Many owners of large fifth wheel trailers have a hitch made for industry standard rails (ISR), but a pickup whose bed has only four factory sockets. They need an adapter rail kit that locks into the sockets and offers two standard rails for the hitch. One person must fit it without tools, and take it out again to leave a flat bed. It lives in an open bed, in rain and road salt.

We expect to sell 1,000 kits a year. A later kit, for trucks with sockets 762 mm apart across the bed, should use the same rails.

We make truck accessories. We have welding, lathes, a press brake, paint, saws, lasers, mills and presses. Suppliers offer forgings, mouldings, springs, castings, plating, heat treatment, rubber and fasteners.

| Need | Target or limit |
| --- | --- |
| Trailer | 9,072 kg; 20 kN down at the kingpin, 330 mm above the rails |
| Strength | 1.5 times the 20 kN without yielding; nothing breaks or comes loose in a 0.3 g stop; passes SAE J2638 |
| Socket pattern | 330.2 mm along the truck, 565.2 mm across, with up to 3 mm error across |
| Socket (to be confirmed on trucks) | lip 14 mm thick; obround opening 41 x 27 mm, long side front to back; space 50 mm wide and 25 mm deep under the lip |
| ISR rails | rows 558.8 mm apart, within 1.6 mm; six slots each, 44.5 x 13 mm, in pairs 254, 520.7 and 736.6 mm apart |
| Hitch pins | 12.7 mm, crossing 14.3 mm below the rail's top; 25 mm free beyond the rail's sides |
| Rail top above sockets | 100 mm at most |
| Heaviest single lift | 15 kg |
| Works cost | under 300 dollars, tooling written off in the first year |

## Design

**What a stop does to four sockets**

Standing still, each socket carries 5 kN. Braking governs. At 0.3 g the trailer pushes with 9,072 x 9.81 x 0.3 = 26.7 kN, 330 mm above the rails. Over the 558.8 mm between rails, that tips 15.8 kN from one to the other. The front rail sees 25.8 kN down, the rear one 5.8 kN up, and each is pushed forward with 13.4 kN.

The sockets are closer together, so they fare worse. With the rails 88 mm above them, the moment is 26.7 x 0.418 = 11.2 kN·m, or 33.8 kN over 330.2 mm. Each front socket takes 21.9 kN down, and each rear one 11.9 kN up. Each also takes 6.7 kN sideways.

**Reaching 114 mm past the sockets, under 100 mm**

Each rail lies 114.3 mm outside its row of sockets, so something must run front to back and overhang. I use two beams, each on two posts.

Laying the rails on top of the beams is the simplest layout. But the anchors need about 20 mm, which leaves two sections of 40 mm. With the hitch on its inner slots, a rail bends under 12.9 kN x 156 mm = 2.0 kN·m downward and 1.04 kN·m forward. A 40 mm square tube with a 6.3 mm wall has a modulus of 8,300 mm³, so it would reach 366 MPa before any slot is cut. That is over the yield of S355.

So the rails lie at nearly the same height as the beams, in U-shaped saddles welded to the beams' ends. Both can then be 63.5 mm deep. The rail's top stands 2.5 mm above the beam's, so a wide hitch foot bears on the rail alone.

A single welded frame would weigh about 35 kg, against a limit of 15 kg. Pinned together, the heaviest lift is one rail, at about 10 kg.

**One tube for rails and beams**

Both are S355 square tube, 63.5 x 6.35 mm. At an inner slot the rail keeps about 16,000 mm³ for downward bending and 18,600 mm³ for forward bending, which gives 125 + 56 = 181 MPa. On sockets 762 mm apart the arm grows from 156 to 254 mm, and the stress to about 300 MPa, under 355 MPa only until the slots' corners and pin holes concentrate it. A folded and pressed rail would need tools that I guess at 40,000 dollars, or 40 dollars a kit in the first year. Stock tube needs only a saw, a drill jig and a mill for the slots.

**Letting the hitch's pins past**

One pair of slots lies over the beams, so the hitch's pins there would run into them. Each saddle's cheeks end just under the pin holes, and each beam's end is notched 25.4 mm long and 19 mm deep.

The notch is costly, because the rail's moment passes through what is left. In the stop that is 12.9 kN x 57 mm plus 6.7 kN x 50 mm, or 1.07 kN·m. On about 5,700 mm³ it makes 190 MPa, before the corner concentrates it. I give the root a radius of 8 mm to limit that. Left open, the notch would still see about 196 MPa there under 1.5 times the 20 kN. The moment is 0.28 kN·m standing still, so the stop would bring 196 x 1.07 / (1.5 x 0.28) = 499 MPa. That is over the yield of 355 MPa, and repeated stops could crack the root and let the trailer go.

So a plate 6.35 mm thick is welded across the inside of the beam, level with the notch's floor, and runs 25 mm past the root. The load needs some length to enter it, so I count only half of it. That gives about 10,000 mm³, and the root sees 499 x 5,700 / 10,000 = 284 MPa. Straps outside would be easier to weld, but the rail pins' clips need that room. The four plates add 0.5 kg, and each stops 3 mm short of the saddle, to drain.

**Locking from above, without a tool**

Each post has a pin pressed through its foot, making a T. It drops through the opening, turns 90 degrees and hooks under the lip. A nut above then clamps the lip through a washer.

A spring could hold the T up with less work for the user. But it cannot carry 21.9 kN down, and a fixed shoulder would leave a gap wherever the lip is thinner than expected. The nut takes up lips from 9 to 16 mm. Its thread, 1-14 UNS, has a lead angle of 1.4 degrees, so load can't unwind it. Vibration might, as it is only hand-tight, so it needs a lock that isn't in the model yet.

The washer has two lugs that fill the ends of the opening. They pass the side load to the socket and stop the washer from turning.

The nut needs about one diameter of thread. As a plain hexagon 26.5 mm tall it would raise the rails to 101 mm. Instead the hexagon is 14 mm tall, and a round collar of 12.5 mm reaches up into the beam.

The post is 42CrMo4 bar, bought at 30 HRC. Side load bends it by 6.7 kN x 54 mm = 0.36 kN·m. At the thread's root that is 295 MPa, with 52 MPa of compression on top, too near the yield of S355.

**Keeping the release pin out of bending**

A 12.7 mm pin joins each post to its beam. Held only by the beam's side walls, it would bend by 10.95 kN x 23 mm, or about 1,250 MPa. So a sleeve is welded into the beam, with its bore 0.4 mm from the post all round. The arm falls to 10.5 mm and the stress to about 570 MPa, which 42CrMo4 at 38 HRC carries. The sleeve also houses the nut's collar.

The pin's hole in the post is parallel to the T. It therefore enters only when the anchor is locked, and then keeps it locked.

**Rail pins that forgive the truck**

Two 15.9 mm pins cross each saddle and rail, one on each side of the beam. They hold the rail down and locate it sideways. At one end the inner hole is round. The holes at the other end are obround and absorb 4 mm each way. The middle holes are 24 mm longer than they are wide, so with the tip holes they also suit sockets 762 mm apart.

**Making 1,000 kits**

- Saddles are laser cut and bent on the brake. Their pin holes are drilled after welding, so that they line up.
- Notch plates are laser cut, and welded along their undersides through the beam's open end, before the saddle closes it.
- Sleeves, posts, nuts and lock pins are turned from bar. The lock pins are knurled in the middle and pressed into a reamed hole.
- Washers are investment cast, as the lugs would take milling on 4,000 pieces.
- Both kinds of bent pin are cut, drilled and bent from rod. Twelve hairpin clips are bought.
- Rails and welded supports are powder coated; washers, nuts, bent pins, posts and lock pins are zinc plated. Posts and lock pins are plated before they are pressed together, as the joint would trap acid, and the post's hole is reamed after plating. The rails' ends and the lower corners of the beams' ends stay open to drain.

**Order of fitting**

The shop welds sleeves, notch plates and then saddles to the beams, presses the lock pins in, and adds washers and nuts from above. The owner drops in four anchors, turns them and snugs the nuts. Then come the two supports, the rails, the eight rail pins, the four release pins and the clips. Rail pins go before release pins, because two of them pass where release handles will lie. The nuts are tightened last, by hand.

**Check against the brief**

- 1.5 times 20 kN: to be tested. I estimate 196 x 5,700 / 10,000 = 112 MPa at the notch root, against 355 MPa. The saddle's inner bend sees more: 7.5 kN x 36 mm on 1,067 mm³ is 253 MPa if its whole length works, but the beam backs only 63.5 of its 158.8 mm. This must be worked out, and the plate thickened if it yields.
- 0.3 g stop and SAE J2638: to be tested, once the nuts have their lock. I estimate 284 MPa at the notch root, against 355 MPa. The saddle's inner bend may yield, with a set estimated at 0.04 mm, and that counts on flat hitch feet bearing on the rails; other feet need a stiffer saddle. Repeated stops could still crack the notch root or the welds of its plate, so their fatigue life must be worked out, and the test must include them.
- Socket pattern: met, with 4 mm of float against 3 mm.
- Socket sizes: to be confirmed. The anchor needs an opening of at least 40.2 x 26.4 mm, and below the lip 39.5 mm of width for the T to turn and just over 20.4 mm of depth.
- ISR slots: met, 44.5 x 13 mm in the three pairs asked. Row spacing is 558.8 mm as drawn; the 1.6 mm depends on the weld jig and is to be measured.
- Room for hitch pins: met, about 27 mm at the notch's curved root, against 25 mm.
- Rail height: met, 88 mm, or 93 mm on a 9 mm lip, against 100 mm.
- Heaviest lift: met, about 10 kg against 15 kg.
- No tools, flat bed afterwards: met, as clips, pins and nuts work by hand and the anchors lift out.
- Rain and road salt: to be tested. Bare posts and lock pins would rust first, so both are zinc plated. The kit has still to be tested in salt before release.
- Same rails for 762 mm sockets: the holes fit. Strength is to be worked out at the slots' corners and then tested, as a stop brings about 300 MPa at the inner slots. If they yield, the rails need a thicker wall.
- Cost: not costed; the 300 dollars stays open until parts, work and tooling are priced. One tube size, no press tools and bought clips serve it.

The nut's travel under the beam is still open. It is 3.1 mm as drawn, but 2.3 mm once the frame settles on its release pins. That is 1.3 turns: enough to slacken the nut, with little to spare. On a 16 mm lip only 0.3 mm is left. If trucks have such lips, the posts must be longer.

design.py (build123d, millimetres) builds the pieces and their assembly, and ends with product, the parts list, where each made piece names the folder of its shop programs. Its other words: bodies: what moves as one, the first standing still; joins: how the copies of a body hold; joints: a tree, each at 0 in the pose drawn; after: joints that move first; holds_by: the pair that keeps a setting, or hand, or load; flexible: thin and springy; stops: copies that meet at the end of a range; order: each copy with the way it comes from, and how far; show: about six seconds of the product at work; stands: false if it is held, hung or bolted down; mounted: what a wall, door or bench holds; comes_out: pulls right out; slack: loose by nature, but captive; bends: pressed aside as the other moves; part_of: the larger machine; carries: the load of its use; yearly: how many are made in a year; spec: the ratings, loads, sizes and flows of such a product.

FILE: design.py
"""Adapter rail kit: turns a pickup's four factory pucks into industry standard rails (ISR) for a fifth wheel hitch."""
from math import cos, radians, sin, tan

from build123d import *


# Tube for rails and beams, 2-1/2 x 1/4 in; the stock has no seam bead inside
TUBE, WALL, TUBE_R = 63.5, 6.35, 9.5

# Truck: the four factory pucks
PUCK_X, PUCK_Y = 330.2, 565.2
PUCK_LIP = 14  # thickness that the anchor clamps

# Rail: ISR slots for the hitch's tabs, and holes for its 1/2 in pins
RAIL_PITCH, RAIL_L = 558.8, 939.8
SLOT_SPANS = (254, 520.7, 736.6)
SLOT_L, SLOT_W = 44.5, 13
SLOT_R = 2.5  # end mill's corner
HITCH_HOLE, HITCH_HOLE_DOWN = 14, 14.3
PIN_HOLE, PIN_HOLE_UP, PIN_PITCH = 17, 25.4, 114.3
TIP_Y = 438  # spare hole, for trucks with wider pucks
FLOAT = 8  # travel in the obround holes of the far end
MIDDLE_Y, MIDDLE_FLOAT = 332, 24  # long obround that serves both puck widths
INNER_Y = (PUCK_Y - PIN_PITCH) / 2
SLOT_YS = sorted(side * span / 2 for span in SLOT_SPANS for side in (-1, 1))
ROUND_YS = (-TIP_Y, -INNER_Y)
OBROUNDS = ((-MIDDLE_Y, MIDDLE_FLOAT), (INNER_Y, FLOAT), (MIDDLE_Y, MIDDLE_FLOAT), (TIP_Y, FLOAT))

# Saddle, of 1/4 in plate: its cheeks end just under the holes for the hitch's pins
PLATE, SADDLE_L, SADDLE_H, CHEEK_R = 6.35, 158.8, 48.5, 6.5
SADDLE_GAP = 66  # the bends just clear the rail's corners, and centre it
BEND_R = 10.7  # least radius for this plate
SADDLE_W = SADDLE_GAP + 2 * PLATE

# Beam: its ends are notched so that the hitch's pins can pass
BEAM_L = RAIL_PITCH - SADDLE_W
BEAM_DROP = 2.5  # its top below the rail's
NOTCH_L, NOTCH_H = 25.4, 19
NOTCH_R = 8  # root radius against fatigue cracks
# Notch plate: closes the beam level with the notch's floor; it lies against one wall, and short of the saddle to drain
NOTCH_PLATE_L, NOTCH_PLATE_SLACK, NOTCH_PLATE_GAP = 47, 0.4, 3
POST_HOLE, RELEASE_HOLE = 23, 13.5  # for the post's shank and the 1/2 in release pin

# Sleeve: welded into the beam round each post, it holds the release pin in shear and takes the nut's collar
SLEEVE_D, SLEEVE_L, WELD_BEVEL = 41.275, TUBE - WALL, 2.5
SLEEVE_HOLE, SOCKET_D, SOCKET_H, SLEEVE_LEAD = SLEEVE_D + 0.3, 33, 17, 3.5

# Post: foot for the puck, 1-14 UNS thread, and a shank that the nut passes over
POST_L, POST_D, SHANK_D, POST_CHAMFER = 120, 25.4, 22.2, 1.6
THREAD_PITCH, THREAD_FROM, THREAD_TO = IN / 14, 33, 70
LOCK_HOLE, LOCK_L, LOCK_Z, LOCK_CHAMFER = 12.7, 38.1, 14, 1.2
LOCK_D, KNURL_L = LOCK_HOLE + 0.03, 16  # pressed into the reamed hole, with a knurl in its middle

# Washer: its lugs fill the ends of the puck's elongated opening
WASHER_D, WASHER_T, WASHER_R = 47.6, 5, 1
WASHER_BORE = 26.2
LUG_L, LUG_W, LUG_H, LUG_GAP = 38.1, 25.4, 9.5, 14
LUG_R = 0.6  # casting fillet

# Nut: its collar reaches into the sleeve, for one diameter of thread
NUT_AF, NUT_H, NUT_CHAMFER = 44.45, 14, 30
COLLAR_D, COLLAR_H, COLLAR_LEAD, MOUTH = SOCKET_D - 0.8, 12.5, 1, 0.5

# Bent pins: rod, straight length, bend radius and angle, handle, end chamfer, clip hole and its distance from the tip
RAIL_PIN = dict(d=15.875, straight=130, radius=24, angle=65, handle=47, bevel=2, hole=4.8, hole_at=10)
# The release pin's long chamfer finds the post's hole while the support rests on the nuts; its handle has it too
RELEASE_PIN = dict(d=12.7, straight=86, radius=20, angle=45, handle=40, bevel=2.8, hole=3.2, hole_at=8)

# Hairpin clips No. 9 and No. 3: wire, loop radius, leg beyond the pin's axis
LARGE_CLIP = dict(wire=3.8, loop=10, leg=24)
SMALL_CLIP = dict(wire=2.4, loop=5.5, leg=17)
HUMP_ANGLE, RISE_ANGLE, FLARE_ANGLE = 45, 50, 30
CLIP_GRIP = 0.3  # the hump springs open by this much on the pin

# Heights above the posts' feet
WASHER_Z = LOCK_Z + LOCK_D / 2 + PUCK_LIP
NUT_Z = WASHER_Z + WASHER_T
BEAM_Z = POST_L - TUBE / 2
RAIL_Z = BEAM_Z + BEAM_DROP
SADDLE_Z = RAIL_Z - TUBE / 2 - PLATE
PIN_Z = RAIL_Z - TUBE / 2 + PIN_HOLE_UP
SLEEVE_Z = BEAM_Z - TUBE / 2
NUT_TRAVEL = SLEEVE_Z - (NUT_Z + NUT_H)

# How the pins lie: each handle's swing from straight down, and each bend's distance from the steel
RAIL_PIN_SWINGS = (-40, 38, -40, 38, -60, 38, -40, 22)
RAIL_PIN_STANDOFFS = (6, 6, 6, 6, 18, 18, 6, 18)
RELEASE_SWINGS = (92, -114, 88, 70)
RELEASE_STANDOFF = 7.5


def square_tube(plane, length):
    with BuildPart() as tube:
        with BuildSketch(plane):
            RectangleRounded(TUBE, TUBE, TUBE_R)
            RectangleRounded(TUBE - 2 * WALL, TUBE - 2 * WALL, TUBE_R - WALL, mode=Mode.SUBTRACT)
        extrude(amount=length / 2, both=True)
    return tube.part


def make_rail():
    with BuildPart() as rail:
        add(square_tube(Plane.XZ, RAIL_L))
        with BuildSketch(Plane.XY.offset(TUBE / 2)):
            with Locations([(0, y) for y in SLOT_YS]):
                RectangleRounded(SLOT_W, SLOT_L, SLOT_R)
        extrude(amount=-WALL, mode=Mode.SUBTRACT)
        with BuildSketch(Plane.YZ):
            with Locations([(y, TUBE / 2 - HITCH_HOLE_DOWN) for y in SLOT_YS]):
                Circle(HITCH_HOLE / 2)
            with Locations([(y, PIN_HOLE_UP - TUBE / 2) for y in ROUND_YS]):
                Circle(PIN_HOLE / 2)
            for y, travel in OBROUNDS:
                with Locations((y, PIN_HOLE_UP - TUBE / 2)):
                    SlotCenterToCenter(travel, PIN_HOLE)
        extrude(amount=TUBE / 2, both=True, mode=Mode.SUBTRACT)
    return rail.part


def make_beam():
    with BuildPart() as beam:
        add(square_tube(Plane.YZ, BEAM_L))
        with BuildSketch(Plane.XZ):
            with Locations((0, TUBE / 2)), GridLocations(BEAM_L, 0, 2, 1):
                RectangleRounded(2 * NOTCH_L, 2 * NOTCH_H, NOTCH_R)
        extrude(amount=TUBE / 2, both=True, mode=Mode.SUBTRACT)
        for plane, d in ((Plane.XY, POST_HOLE), (Plane.XZ, RELEASE_HOLE)):
            with BuildSketch(plane):
                with GridLocations(PUCK_X, 0, 2, 1):
                    Circle(d / 2)
            extrude(amount=TUBE / 2, both=True, mode=Mode.SUBTRACT)
        with BuildSketch(Plane.XY.offset(-TUBE / 2)):
            with GridLocations(PUCK_X, 0, 2, 1):
                Circle(SLEEVE_HOLE / 2)
        extrude(amount=WALL, mode=Mode.SUBTRACT)
    return beam.part


def make_notch_plate():
    with BuildPart() as plate:
        Box(NOTCH_PLATE_L, TUBE - 2 * WALL - NOTCH_PLATE_SLACK, PLATE, align=(Align.CENTER, Align.CENTER, Align.MAX))
    return plate.part


def make_sleeve():
    outer, socket, bore = SLEEVE_D / 2, SOCKET_D / 2, POST_HOLE / 2
    with BuildPart() as sleeve:
        with BuildSketch(Plane.XZ):
            Polygon((socket, 0), (outer - WELD_BEVEL, 0), (outer, WELD_BEVEL), (outer, SLEEVE_L), (bore, SLEEVE_L),
                    (bore, SOCKET_H + SLEEVE_LEAD), (bore + SLEEVE_LEAD, SOCKET_H), (socket, SOCKET_H), align=None)
        revolve(axis=Axis.Z)
        with BuildSketch(Plane.XZ):
            with Locations((0, TUBE / 2)):
                Circle(RELEASE_HOLE / 2)
        extrude(amount=SLEEVE_D, both=True, mode=Mode.SUBTRACT)
    return sleeve.part


def make_saddle():
    with BuildPart() as saddle:
        with BuildSketch(Plane.XZ) as section:
            Rectangle(SADDLE_W, SADDLE_H, align=(Align.CENTER, Align.MIN))
            with Locations((0, PLATE)):
                Rectangle(SADDLE_GAP, SADDLE_H, align=(Align.CENTER, Align.MIN), mode=Mode.SUBTRACT)
            fillet(section.vertices().group_by(Axis.Y)[1], BEND_R)
            fillet(section.vertices().group_by(Axis.Y)[0], BEND_R + PLATE)
        extrude(amount=SADDLE_L / 2, both=True)
        fillet(saddle.edges().filter_by(Axis.X).group_by(Axis.Z)[-1], CHEEK_R)
        with BuildSketch(Plane.YZ):
            with Locations((0, PLATE + PIN_HOLE_UP)), GridLocations(PIN_PITCH, 0, 2, 1):
                Circle(PIN_HOLE / 2)
        extrude(amount=SADDLE_W / 2, both=True, mode=Mode.SUBTRACT)
    return saddle.part


def make_post():
    foot, shank, c = POST_D / 2, SHANK_D / 2, POST_CHAMFER
    with BuildPart() as post:
        with BuildSketch(Plane.XZ):
            Polygon((0, 0), (foot - c, 0), (foot, c), (foot, THREAD_TO - (foot - shank)), (shank, THREAD_TO),
                    (shank, POST_L - c), (shank - c, POST_L), (0, POST_L), align=None)
        revolve(axis=Axis.Z)
        # Both holes are parallel, so the release pin enters only with the anchor locked
        with BuildSketch(Plane.XZ):
            with Locations((0, LOCK_Z)):
                Circle(LOCK_HOLE / 2)
            with Locations((0, BEAM_Z)):
                Circle(RELEASE_HOLE / 2)
        extrude(amount=POST_D, both=True, mode=Mode.SUBTRACT)
    return post.part


def make_lock_pin():
    with BuildPart() as pin:
        Cylinder(LOCK_D / 2, LOCK_L, rotation=(90, 0, 0))
        chamfer(pin.edges().filter_by(GeomType.CIRCLE), LOCK_CHAMFER)
    return pin.part


def make_washer():
    with BuildPart() as washer:
        Cylinder(WASHER_D / 2, WASHER_T, align=(Align.CENTER, Align.CENTER, Align.MIN))
        fillet(washer.edges().filter_by(GeomType.CIRCLE), WASHER_R)
        with BuildSketch():
            SlotOverall(LUG_L, LUG_W)
            Rectangle(LUG_GAP, LUG_W, mode=Mode.SUBTRACT)
        extrude(amount=-LUG_H)
        underside = washer.faces().filter_by_position(Axis.Z, 0, 0)[0]
        fillet(underside.inner_wires().edges(), LUG_R)
        Hole(WASHER_BORE / 2)
    return washer.part


def make_nut():
    flat, collar, bore, top = NUT_AF / 2, COLLAR_D / 2, POST_D / 2, NUT_H + COLLAR_H
    corner = flat / cos(radians(30))
    drop = (corner - flat) * tan(radians(NUT_CHAMFER))
    with BuildPart() as nut:
        with BuildSketch():
            RegularPolygon(flat, 6, major_radius=False)
        extrude(amount=top)
        with BuildSketch(Plane.XZ):
            Polygon((bore, MOUTH), (bore + MOUTH, 0), (flat, 0), (corner, drop), (corner, NUT_H - drop), (flat, NUT_H),
                    (collar, NUT_H), (collar, top - COLLAR_LEAD), (collar - COLLAR_LEAD, top), (bore + MOUTH, top),
                    (bore, top - MOUTH), align=None)
        revolve(axis=Axis.Z, mode=Mode.INTERSECT)
    return nut.part


def bent_pin(hole_plane, d, straight, radius, angle, handle, bevel, hole, hole_at):
    """The bend starts at the origin; the tip points to -x and the handle bends toward -z."""
    with BuildPart() as pin:
        with BuildLine(Plane.XZ):
            Line((-straight, 0), (0, 0))
            CenterArc((0, -radius), radius, 90, -angle)
            PolarLine((radius * sin(radians(angle)), radius * (cos(radians(angle)) - 1)), handle, -angle)
        with BuildSketch(Plane.YZ.offset(-straight)):
            Circle(d / 2)
        sweep()
        chamfer(pin.faces().filter_by(GeomType.PLANE).edges(), bevel)
        with BuildSketch(hole_plane):
            with Locations((hole_at - straight, 0)):
                Circle(hole / 2)
        extrude(amount=d, both=True, mode=Mode.SUBTRACT)
    return pin.part


def make_rail_pin():
    return bent_pin(Plane.XZ, **RAIL_PIN)


def make_release_pin():
    return bent_pin(Plane.XY, **RELEASE_PIN)


def hairpin(pin, wire, loop, leg):
    """The pin's axis is z; the straight leg runs along x through its hole, and the loop lies toward +x."""
    leg_y = (pin["hole"] - wire) / 2
    with BuildPart() as clip:
        with BuildLine():
            hump = CenterArc((0, 0), (pin["d"] + wire) / 2 - CLIP_GRIP, 90 - HUMP_ANGLE, 2 * HUMP_ANGLE)
            lip = JernArc(hump @ 1, hump % 1, 1.2 * wire, -HUMP_ANGLE - FLARE_ANGLE)
            PolarLine(lip @ 1, leg / 2, 180 - FLARE_ANGLE)
            neck = JernArc(hump @ 0, -(hump % 0), 1.2 * wire, HUMP_ANGLE + RISE_ANGLE)
            climb = leg_y + loop * (1 + cos(radians(RISE_ANGLE))) - (neck @ 1).Y
            rise = PolarLine(neck @ 1, climb / sin(radians(RISE_ANGLE)), RISE_ANGLE)
            eye = JernArc(rise @ 1, rise % 1, loop, -180 - RISE_ANGLE)
            Line(eye @ 1, (-leg, leg_y))
        with BuildSketch(Plane.YZ.offset(-leg)):
            with Locations((leg_y, 0)):
                Circle(wire / 2)
        sweep()
    return clip.part


def make_large_clip():
    return hairpin(RAIL_PIN, **LARGE_CLIP)


def make_small_clip():
    return hairpin(RELEASE_PIN, **SMALL_CLIP)


def clip_seat(pin, toward_loop, toward_hump):
    seat = (pin["hole_at"] - pin["straight"], 0, 0)
    return Plane(seat, x_dir=toward_loop, z_dir=Vector(toward_loop).cross(Vector(toward_hump))).location


def sign(value):
    return 1 if value > 0 else -1


RAIL_XS = (-RAIL_PITCH / 2, RAIL_PITCH / 2)
BEAM_YS = (-PUCK_Y / 2, PUCK_Y / 2)
PUCKS = [(x, y) for x in (-PUCK_X / 2, PUCK_X / 2) for y in BEAM_YS]
NOTCH_PLATES = [Pos(sign(x) * (BEAM_L / 2 - NOTCH_PLATE_GAP - NOTCH_PLATE_L / 2), y + NOTCH_PLATE_SLACK / 2,
                    BEAM_Z + TUBE / 2 - NOTCH_H) for x, y in PUCKS]
PIN_SITES = [(x, y + side * PIN_PITCH / 2) for x in RAIL_XS for y in BEAM_YS for side in (-1, 1)]
RAIL_PINS = [Pos(x + SADDLE_W / 2 + standoff, y, PIN_Z) * Rot(swing, 0, 0)
             for (x, y), standoff, swing in zip(PIN_SITES, RAIL_PIN_STANDOFFS, RAIL_PIN_SWINGS)]
RELEASE_PINS = [Pos(x, y + sign(y) * (TUBE / 2 + RELEASE_STANDOFF), BEAM_Z) * Rot(0, 0, sign(y) * 90) * Rot(swing, 0, 0)
                for (x, y), swing in zip(PUCKS, RELEASE_SWINGS)]
LARGE_CLIPS = [place * clip_seat(RAIL_PIN, (0, sign(swing), 0), (0, 0, -1))
               for place, swing in zip(RAIL_PINS, RAIL_PIN_SWINGS)]
SMALL_CLIPS = [place * clip_seat(RELEASE_PIN, (0, 0, sign(swing)), (0, sign(swing), 0))
               for place, swing in zip(RELEASE_PINS, RELEASE_SWINGS)]

if __name__ == "__main__":
    rail, beam, saddle, sleeve = make_rail(), make_beam(), make_saddle(), make_sleeve()
    notch_plate = make_notch_plate()
    post, lock_pin, washer, nut = make_post(), make_lock_pin(), make_washer(), make_nut()
    rail_pin, release_pin = make_rail_pin(), make_release_pin()
    large_clip, small_clip = make_large_clip(), make_small_clip()
    assembly = Compound(children=[
        *[Pos(x, 0, RAIL_Z) * rail for x in RAIL_XS],  # Rail
        *[Pos(0, y, BEAM_Z) * beam for y in BEAM_YS],  # Beam
        *[Pos(x, y, SADDLE_Z) * saddle for x in RAIL_XS for y in BEAM_YS],  # Saddle
        *[Pos(x, y, SLEEVE_Z) * sleeve for x, y in PUCKS],  # Sleeve
        *[place * notch_plate for place in NOTCH_PLATES],  # Notch plate
        *[Pos(x, y, 0) * post for x, y in PUCKS],  # Post
        *[Pos(x, y, LOCK_Z) * lock_pin for x, y in PUCKS],  # Lock pin
        *[Pos(x, y, WASHER_Z) * washer for x, y in PUCKS],  # Washer
        *[Pos(x, y, NUT_Z) * nut for x, y in PUCKS],  # Nut
        *[place * rail_pin for place in RAIL_PINS],  # Rail pin
        *[place * release_pin for place in RELEASE_PINS],  # Release pin
        *[place * large_clip for place in LARGE_CLIPS],  # Large clip
        *[place * small_clip for place in SMALL_CLIPS],  # Small clip
    ])

CORNERS, PINS = range(1, 5), range(1, 9)
UP = [0, 0, 1]
NUT_TURN = 360 * NUT_TRAVEL / THREAD_PITCH
CLIP_PULL, RELEASE_PULL, FRAME_LIFT = 35, RELEASE_PIN["straight"], 100


def pull(body, on, place, travel):
    return {"name": body, "type": "slide", "on": on, "moves": body, "at": place.position,
            "axis": place.x_axis.direction, "range": [0, travel], "comes_out": True}


def beam_at(corner):
    return "Beam-1" if corner % 2 else "Beam-2"


def each(joint, value):
    return {f"{joint} {n}": value for n in CORNERS}


product = {
    "name": "Fifth wheel adapter rail kit",
    "yearly": 1000,
    "pieces": {
        "Rail": {"folder": "rail", "material": "structural steel S355", "finish": "#d3d7ec paint"},
        "Beam": {"folder": "beam", "material": "structural steel S355", "finish": "#262626 paint"},
        "Saddle": {"folder": "saddle", "material": "structural steel S355", "finish": "#262626 paint"},
        "Sleeve": {"folder": "sleeve", "material": "structural steel S355", "finish": "#262626 paint"},
        "Notch plate": {"folder": "notch_plate", "material": "structural steel S355", "finish": "#262626 paint"},
        # Post and lock pin are cut from 4140 bar that comes hardened and tempered to 30 HRC, and plated before pressing
        "Post": {"folder": "post", "material": "alloy steel 42CrMo4", "finish": "zinc steel",
                 "threads": [{"male": True, "d": POST_D, "pitch": THREAD_PITCH, "from": [0, 0, THREAD_FROM], "to": [0, 0, THREAD_TO]}]},
        "Washer": {"folder": "washer", "material": "cast steel", "finish": "yellow zinc"},
        "Nut": {"folder": "nut", "material": "steel C45", "finish": "zinc steel",
                "threads": [{"male": False, "d": POST_D, "pitch": THREAD_PITCH, "from": [0, 0, 0], "to": [0, 0, NUT_H + COLLAR_H]}]},
        "Rail pin": {"folder": "rail_pin", "material": "steel C45", "finish": "zinc steel"},
        "Release pin": {"folder": "release_pin", "material": "alloy steel 42CrMo4", "finish": "zinc steel"},
        "Lock pin": {"folder": "lock_pin", "material": "alloy steel 42CrMo4", "finish": "zinc steel"},
        "Large clip": {"bought": "hairpin clip No. 9, 0.148 in wire", "material": "spring steel", "finish": "zinc steel", "grams": 13, "flexible": True},
        "Small clip": {"bought": "hairpin clip No. 3, 0.093 in wire", "material": "spring steel", "finish": "zinc steel", "grams": 3, "flexible": True},
    },
    "bodies": {
        "bed": [f"Washer-{n}" for n in CORNERS],  # keyed in the pucks; off the truck they slide on their posts
        "frame": ["Beam-1", "Beam-2", "Rail-1", "Rail-2", *[f"{piece}-{n}" for piece in ("Saddle", "Sleeve", "Notch plate") for n in CORNERS]],
        **{f"post {n}": [f"Post-{n}", f"Lock pin-{n}"] for n in CORNERS},
        **{f"{piece.lower()} {n}": [f"{piece}-{n}"] for piece in ("Nut", "Release pin", "Small clip") for n in CORNERS},
        **{f"rail pin {n}": [f"Rail pin-{n}", f"Large clip-{n}"] for n in PINS},
    },
    "joins": [
        # MIG: 6 mm fillets up both sides and a flare weld underneath; the beam's lower corners stay open to drain
        *[[f"Saddle-{n}", beam_at(n), "weld"] for n in CORNERS],
        *[[f"Sleeve-{n}", beam_at(n), "weld"] for n in CORNERS],  # MIG, flush in the bevel round its foot
        *[[f"Notch plate-{n}", beam_at(n), "weld"] for n in CORNERS],  # MIG, fillets underneath, through the beam's open end
        *[[f"Lock pin-{n}", f"Post-{n}", "press"] for n in CORNERS],
        *[[f"Large clip-{n}", f"Rail pin-{n}", "clamp"] for n in PINS],  # sprung on, and pulled off by hand
    ],
    "joints": [
        # A post has no stop: it is locked at 0 and free at 90, and its release pin keeps it locked
        *[{"name": f"post {n}", "type": "hinge", "on": "bed", "moves": f"post {n}", "at": [x, y, WASHER_Z], "axis": UP,
           "after": {f"small clip {n}": CLIP_PULL, f"release pin {n}": RELEASE_PULL}} for n, (x, y) in zip(CORNERS, PUCKS)],
        # Thread friction holds a nut. It runs 5 lower on a thinner puck, and screws right off once the support is away
        *[{"name": f"nut {n}", "type": "screw", "on": f"post {n}", "moves": f"nut {n}", "at": [x, y, NUT_Z], "axis": UP,
           "pitch": THREAD_PITCH, "range": [0, NUT_TURN]} for n, (x, y) in zip(CORNERS, PUCKS)],
        # The frame hangs on its four release pins; with them out it sinks onto the nuts, or lifts off the posts
        {"name": "frame", "type": "slide", "on": "bed", "moves": "frame", "at": [*PUCKS[0], BEAM_Z], "axis": UP,
         "range": [-NUT_TRAVEL, FRAME_LIFT], "comes_out": True, "holds_by": ["Release pin-1", "Post-1"],
         "after": {**each("small clip", CLIP_PULL), **each("release pin", RELEASE_PULL)}},
        # A release pin also turns freely in its holes
        *[{**pull(f"release pin {n}", "frame", place, RELEASE_PULL), "after": {f"small clip {n}": CLIP_PULL}}
          for n, place in zip(CORNERS, RELEASE_PINS)],
        *[{**pull(f"small clip {n}", f"release pin {n}", place, CLIP_PULL), "holds_by": [f"Small clip-{n}", f"Release pin-{n}"]}
          for n, place in zip(CORNERS, SMALL_CLIPS)],
        # A clipped rail pin is captive and swings in its holes; it also has end float, and pulls out once its clip is off
        *[{"name": f"rail pin {n}", "type": "hinge", "on": "frame", "moves": f"rail pin {n}", "at": place.position,
           "axis": [1, 0, 0], "slack": True} for n, place in zip(PINS, RAIL_PINS)],
    ],
    "stops": [
        {"joint": "frame", "at": -NUT_TRAVEL, "between": ["Beam-1", "Nut-1"]},
        *[{"joint": f"nut {n}", "at": 0, "between": [f"Nut-{n}", f"Washer-{n}"]} for n in CORNERS],
        *[{"joint": f"nut {n}", "at": NUT_TURN, "between": [f"Nut-{n}", beam_at(n)]} for n in CORNERS],
    ],
    "bends": [[f"Small clip-{n}", f"Release pin-{n}"] for n in CORNERS],

    "order": [
        *[{"group": f"support {n}", "steps": [
            {"put": [f"Beam-{n}"]},
            {"put": [f"Sleeve-{n}", f"Sleeve-{n + 2}"], "from": [0, 0, -1], "travel": TUBE},
            {"put": [f"Notch plate-{n}"], "from": [-1, 0, 0], "travel": NOTCH_PLATE_L + NOTCH_PLATE_GAP},
            {"put": [f"Notch plate-{n + 2}"], "from": [1, 0, 0], "travel": NOTCH_PLATE_L + NOTCH_PLATE_GAP},
            {"put": [f"Saddle-{n}"], "from": [-1, 0, 0], "travel": 20},
            {"put": [f"Saddle-{n + 2}"], "from": [1, 0, 0], "travel": 20}]} for n in (1, 2)],
        *[{"group": f"anchor {n}", "steps": [
            {"put": [f"Post-{n}"]},
            {"put": [f"Lock pin-{n}"], "from": [0, -1, 0], "travel": LOCK_L},
            {"put": [f"Washer-{n}"], "from": UP, "travel": POST_L},
            {"put": [f"Nut-{n}"], "from": UP, "travel": POST_L}]} for n in CORNERS],
        # On the truck each anchor goes in turned by 90, and is then turned to where it stands
        *[{"put": [f"@anchor {n}"], "from": UP, "travel": 40} for n in CORNERS],
        *[{"put": [f"@support {n}"], "from": UP, "travel": 80} for n in (1, 2)],
        {"put": ["Rail-1", "Rail-2"], "from": UP, "travel": 80},
        # Rail pins go in first, as two of them pass where the release pins' handles will be
        {"put": [f"Rail pin-{n}" for n in PINS], "from": [1, 0, 0], "travel": RAIL_PIN["straight"]},
        *[{"put": [f"Release pin-{n}"], "from": place.x_axis.direction, "travel": RELEASE_PULL} for n, place in zip(CORNERS, RELEASE_PINS)],
        *[{"put": [f"Large clip-{n}"], "from": place.x_axis.direction, "travel": CLIP_PULL} for n, place in zip(PINS, LARGE_CLIPS)],
        *[{"put": [f"Small clip-{n}"], "from": place.x_axis.direction, "travel": CLIP_PULL} for n, place in zip(CORNERS, SMALL_CLIPS)],
    ],

    "show": [
        {"move": each("small clip", CLIP_PULL), "seconds": 0.4},
        {"move": each("release pin", RELEASE_PULL), "seconds": 0.5},
        {"move": {"frame": FRAME_LIFT}, "seconds": 0.8},
        {"move": each("nut", 540), "seconds": 0.8},
        {"move": each("post", 90), "seconds": 0.6},
        {"move": each("post", 0), "seconds": 0.6},
        {"move": each("nut", 0), "seconds": 0.8},
        {"move": {"frame": 0}, "seconds": 0.8},
        {"move": each("release pin", 0), "seconds": 0.5},
        {"move": each("small clip", 0), "seconds": 0.4},
    ],
    "carries": [{"on": ["Rail-1", "Rail-2"], "newtons": 20000}],
    # Kingpin load 4,500 lb; a 20,000 lb trailer brakes at 0.3 g, at a kingpin 330 above the rails, and so tips the hitch
    "spec": {"size": [None, RAIL_L, RAIL_Z + TUBE / 2], "grams": 41100,
             "loads": [*[{"on": f"Rail-{n}", "newtons": 13400, "way": [1, 0, 0]} for n in (1, 2)],
                       {"on": "Rail-2", "newtons": 25800, "way": [0, 0, -1]}, {"on": "Rail-1", "newtons": 5800, "way": UP}]},
    "stands": False,
    "mounted": [f"{piece}-{n}" for piece in ("Washer", "Lock pin") for n in CORNERS],  # a puck's lip lies between each pair
    "part_of": "pickup bed with factory fifth wheel pucks",
}
